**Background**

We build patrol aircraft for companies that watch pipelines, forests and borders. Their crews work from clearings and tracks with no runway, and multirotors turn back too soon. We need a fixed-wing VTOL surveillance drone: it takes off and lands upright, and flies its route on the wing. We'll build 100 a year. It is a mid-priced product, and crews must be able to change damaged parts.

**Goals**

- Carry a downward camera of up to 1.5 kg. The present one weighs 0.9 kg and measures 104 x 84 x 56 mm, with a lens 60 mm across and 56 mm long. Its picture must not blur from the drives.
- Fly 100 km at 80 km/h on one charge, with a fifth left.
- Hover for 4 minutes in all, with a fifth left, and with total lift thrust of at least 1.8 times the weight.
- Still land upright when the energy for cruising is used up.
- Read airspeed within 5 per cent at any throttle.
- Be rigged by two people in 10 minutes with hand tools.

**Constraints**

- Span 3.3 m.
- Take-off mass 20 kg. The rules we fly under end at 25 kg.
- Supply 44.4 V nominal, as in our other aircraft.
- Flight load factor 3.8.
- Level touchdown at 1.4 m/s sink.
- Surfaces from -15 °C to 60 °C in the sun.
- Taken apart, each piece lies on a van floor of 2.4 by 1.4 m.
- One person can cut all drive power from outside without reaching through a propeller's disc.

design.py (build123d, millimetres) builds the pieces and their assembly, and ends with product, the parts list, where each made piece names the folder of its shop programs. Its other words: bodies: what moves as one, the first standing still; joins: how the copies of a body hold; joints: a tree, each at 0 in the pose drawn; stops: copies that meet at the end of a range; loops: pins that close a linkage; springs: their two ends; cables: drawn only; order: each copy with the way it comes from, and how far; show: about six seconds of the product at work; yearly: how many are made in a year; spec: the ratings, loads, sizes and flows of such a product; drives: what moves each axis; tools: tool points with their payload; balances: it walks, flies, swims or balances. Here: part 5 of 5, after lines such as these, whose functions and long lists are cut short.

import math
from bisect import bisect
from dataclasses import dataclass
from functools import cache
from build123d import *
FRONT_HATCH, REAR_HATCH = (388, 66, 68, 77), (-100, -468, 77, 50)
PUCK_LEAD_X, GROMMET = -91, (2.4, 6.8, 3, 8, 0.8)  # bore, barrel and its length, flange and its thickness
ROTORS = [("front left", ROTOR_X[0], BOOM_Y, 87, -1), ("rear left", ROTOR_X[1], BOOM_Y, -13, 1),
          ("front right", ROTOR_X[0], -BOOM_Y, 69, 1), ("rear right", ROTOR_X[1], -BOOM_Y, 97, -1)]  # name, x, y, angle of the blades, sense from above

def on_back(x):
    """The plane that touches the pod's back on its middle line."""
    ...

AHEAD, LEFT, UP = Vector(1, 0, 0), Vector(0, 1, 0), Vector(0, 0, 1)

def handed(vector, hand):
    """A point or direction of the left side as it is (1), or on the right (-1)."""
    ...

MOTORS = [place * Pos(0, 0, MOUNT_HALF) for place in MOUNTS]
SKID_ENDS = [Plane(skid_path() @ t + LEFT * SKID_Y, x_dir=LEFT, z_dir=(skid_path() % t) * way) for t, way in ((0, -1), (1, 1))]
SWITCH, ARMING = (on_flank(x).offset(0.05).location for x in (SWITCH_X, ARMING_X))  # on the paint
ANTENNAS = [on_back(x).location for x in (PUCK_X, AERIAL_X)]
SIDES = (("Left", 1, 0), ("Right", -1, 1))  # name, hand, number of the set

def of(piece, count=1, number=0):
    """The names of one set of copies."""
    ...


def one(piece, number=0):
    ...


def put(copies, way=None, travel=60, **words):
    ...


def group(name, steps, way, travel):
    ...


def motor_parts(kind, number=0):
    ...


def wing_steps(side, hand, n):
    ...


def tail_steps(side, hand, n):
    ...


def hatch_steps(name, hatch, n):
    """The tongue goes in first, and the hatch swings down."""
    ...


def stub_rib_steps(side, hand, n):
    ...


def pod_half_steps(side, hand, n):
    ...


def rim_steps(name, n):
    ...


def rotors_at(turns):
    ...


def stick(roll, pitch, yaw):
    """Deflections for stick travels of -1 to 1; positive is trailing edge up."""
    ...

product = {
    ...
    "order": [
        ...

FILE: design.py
        *group("tail tube", [put("Tail socket-1"), put("Tail tube-1", -AHEAD, 150), put("Front tail frame-1", AHEAD), put("Rear tail frame-1", -AHEAD, 500), put("Socket pin-1", UP, 80)], -LEFT, 200),
        *group("belly rim", [put("Belly rim-1"), put(of("Belly insert", 2), -UP)], -LEFT, 260),
        *rim_steps("Front hatch rim", 0), *rim_steps("Rear hatch rim", 1), *stub_rib_steps(*SIDES[1]), *pod_half_steps(*SIDES[1]),
        *[step for side, _, n in SIDES for step in group(f"{side} root lock", [put(f"{side} root lock-1"), put(one("Root insert", n), -UP)], UP, 60)],
        put("Satellite antenna-1", Plane(ANTENNAS[0]).z_dir), put("Lead grommet-1", on_back(PUCK_LEAD_X).z_dir), put("Radio antenna-1", Plane(ANTENNAS[1]).z_dir, 90),
        put("Cruise controller-1", UP, 160), put(of("Cruise controller screw", 2), UP, 160),
        *group("cruise drive", [put("Firewall-1"), put("Lead sleeve-5", -AHEAD), put(motor_parts("Cruise"), AHEAD), put(of("Cruise motor screw", 4), -AHEAD), put("Pitot holder-1", -AHEAD),
                                put(of("Holder screw", 2), -AHEAD), put("Pitot probe-1", -AHEAD, 180)], AHEAD, 60),
        put(of("Firewall screw", 4), AHEAD, 160), put("Nose cowl-1", AHEAD, 280), put(of("Cowl screw", 2), -UP),
        put("Camera-1", -UP, 160), put(of("Camera screw", 4), -UP, 120), put("Belly cover-1", -UP), put(of("Belly screw", 2), -UP),
        put(of("Gear bow", 2), -UP), put(of("Bow screw", 8), -UP, 170),
        *[step for side, hand, n in SIDES for step in (
            *group(f"{side} skid", [put(one("Skid", n)), *[put(plug, handed(end.z_dir, hand)) for plug, end in zip(of("Skid plug", 2, n), SKID_ENDS)]], -UP, 60),
            put(of("Skid washer", 4, n), LEFT * hand), put(of("Skid screw", 4, n), LEFT * hand), put(of("Skid nut", 4, n), path=[LEFT * -hand * 15, UP * -30]))],
        put("Wing joiner-1", LEFT, 800),
        *[step for side, hand, n in SIDES for step in (*wing_steps(side, hand, n), put(one("Root bolt", n), UP))],
        *group("tail", [put("Tail hub-1"), *[step for side in SIDES for step in tail_steps(*side)], put("Lower fin-1", -UP)], -AHEAD, 100),
        put("Hub bolt-1", UP, 260), put("Hub nut-1", -UP),
        put(of("Cruise pack", 2), UP, 320), put(of("Lift pack", 2), UP, 320),
        *[step for k, (*_, sense) in enumerate(ROTORS) for step in (
            put(one("Anticlockwise propeller" if sense > 0 else "Clockwise propeller", k // 2), UP, 160), put(one("Propeller plate", k), UP, 160), put(of("Propeller screw", 4, k), UP, 160))],
        *[put(name, AHEAD, 100) for name in ("Spinner backplate-1", "Nose propeller-1", "Propeller washer-1", "Propeller nut-1")],
        *group("spinner", [put("Spinner-1"), put("Spinner bush-1", AHEAD)], AHEAD, 100), put("Spinner screw-1", UP), put("Spinner screw-2", -UP),
        *hatch_steps("Front hatch", FRONT_HATCH, 0), *hatch_steps("Rear hatch", REAR_HATCH, 1),  # later a hatch drives its pad back as it shuts
        put("Arming plug-1", Plane(ARMING).z_dir),
    ],
    "show": [
        {"move": rotors_at(3), "seconds": 1.5},  # lift-off
        {"move": {**rotors_at(6), "nose propeller": 1080}, "seconds": 1.5, "steady": True},  # transition
        {"move": {**stick(1, 0, 1), "nose propeller": 1800}, "seconds": 1, "steady": True},  # on the wing
        {"move": {**stick(-1, 0, -1), "nose propeller": 2520}, "seconds": 1, "steady": True},
        {"move": {**stick(0, 1, 0), **rotors_at(8), "nose propeller": 2880}, "seconds": 1, "steady": True},  # flare
        {"move": {**stick(0, 0, 0), **rotors_at(10)}, "seconds": 1},  # landing
    ],
    "spec": {"size": [None, 3300, None], "grams": 20000, "volts": 44.4,
             "loads": [{"on": "Motor mount-1", "newtons": 110, "way": UP, "at": MOTORS[0].position}]},  # full thrust of one rotor
}
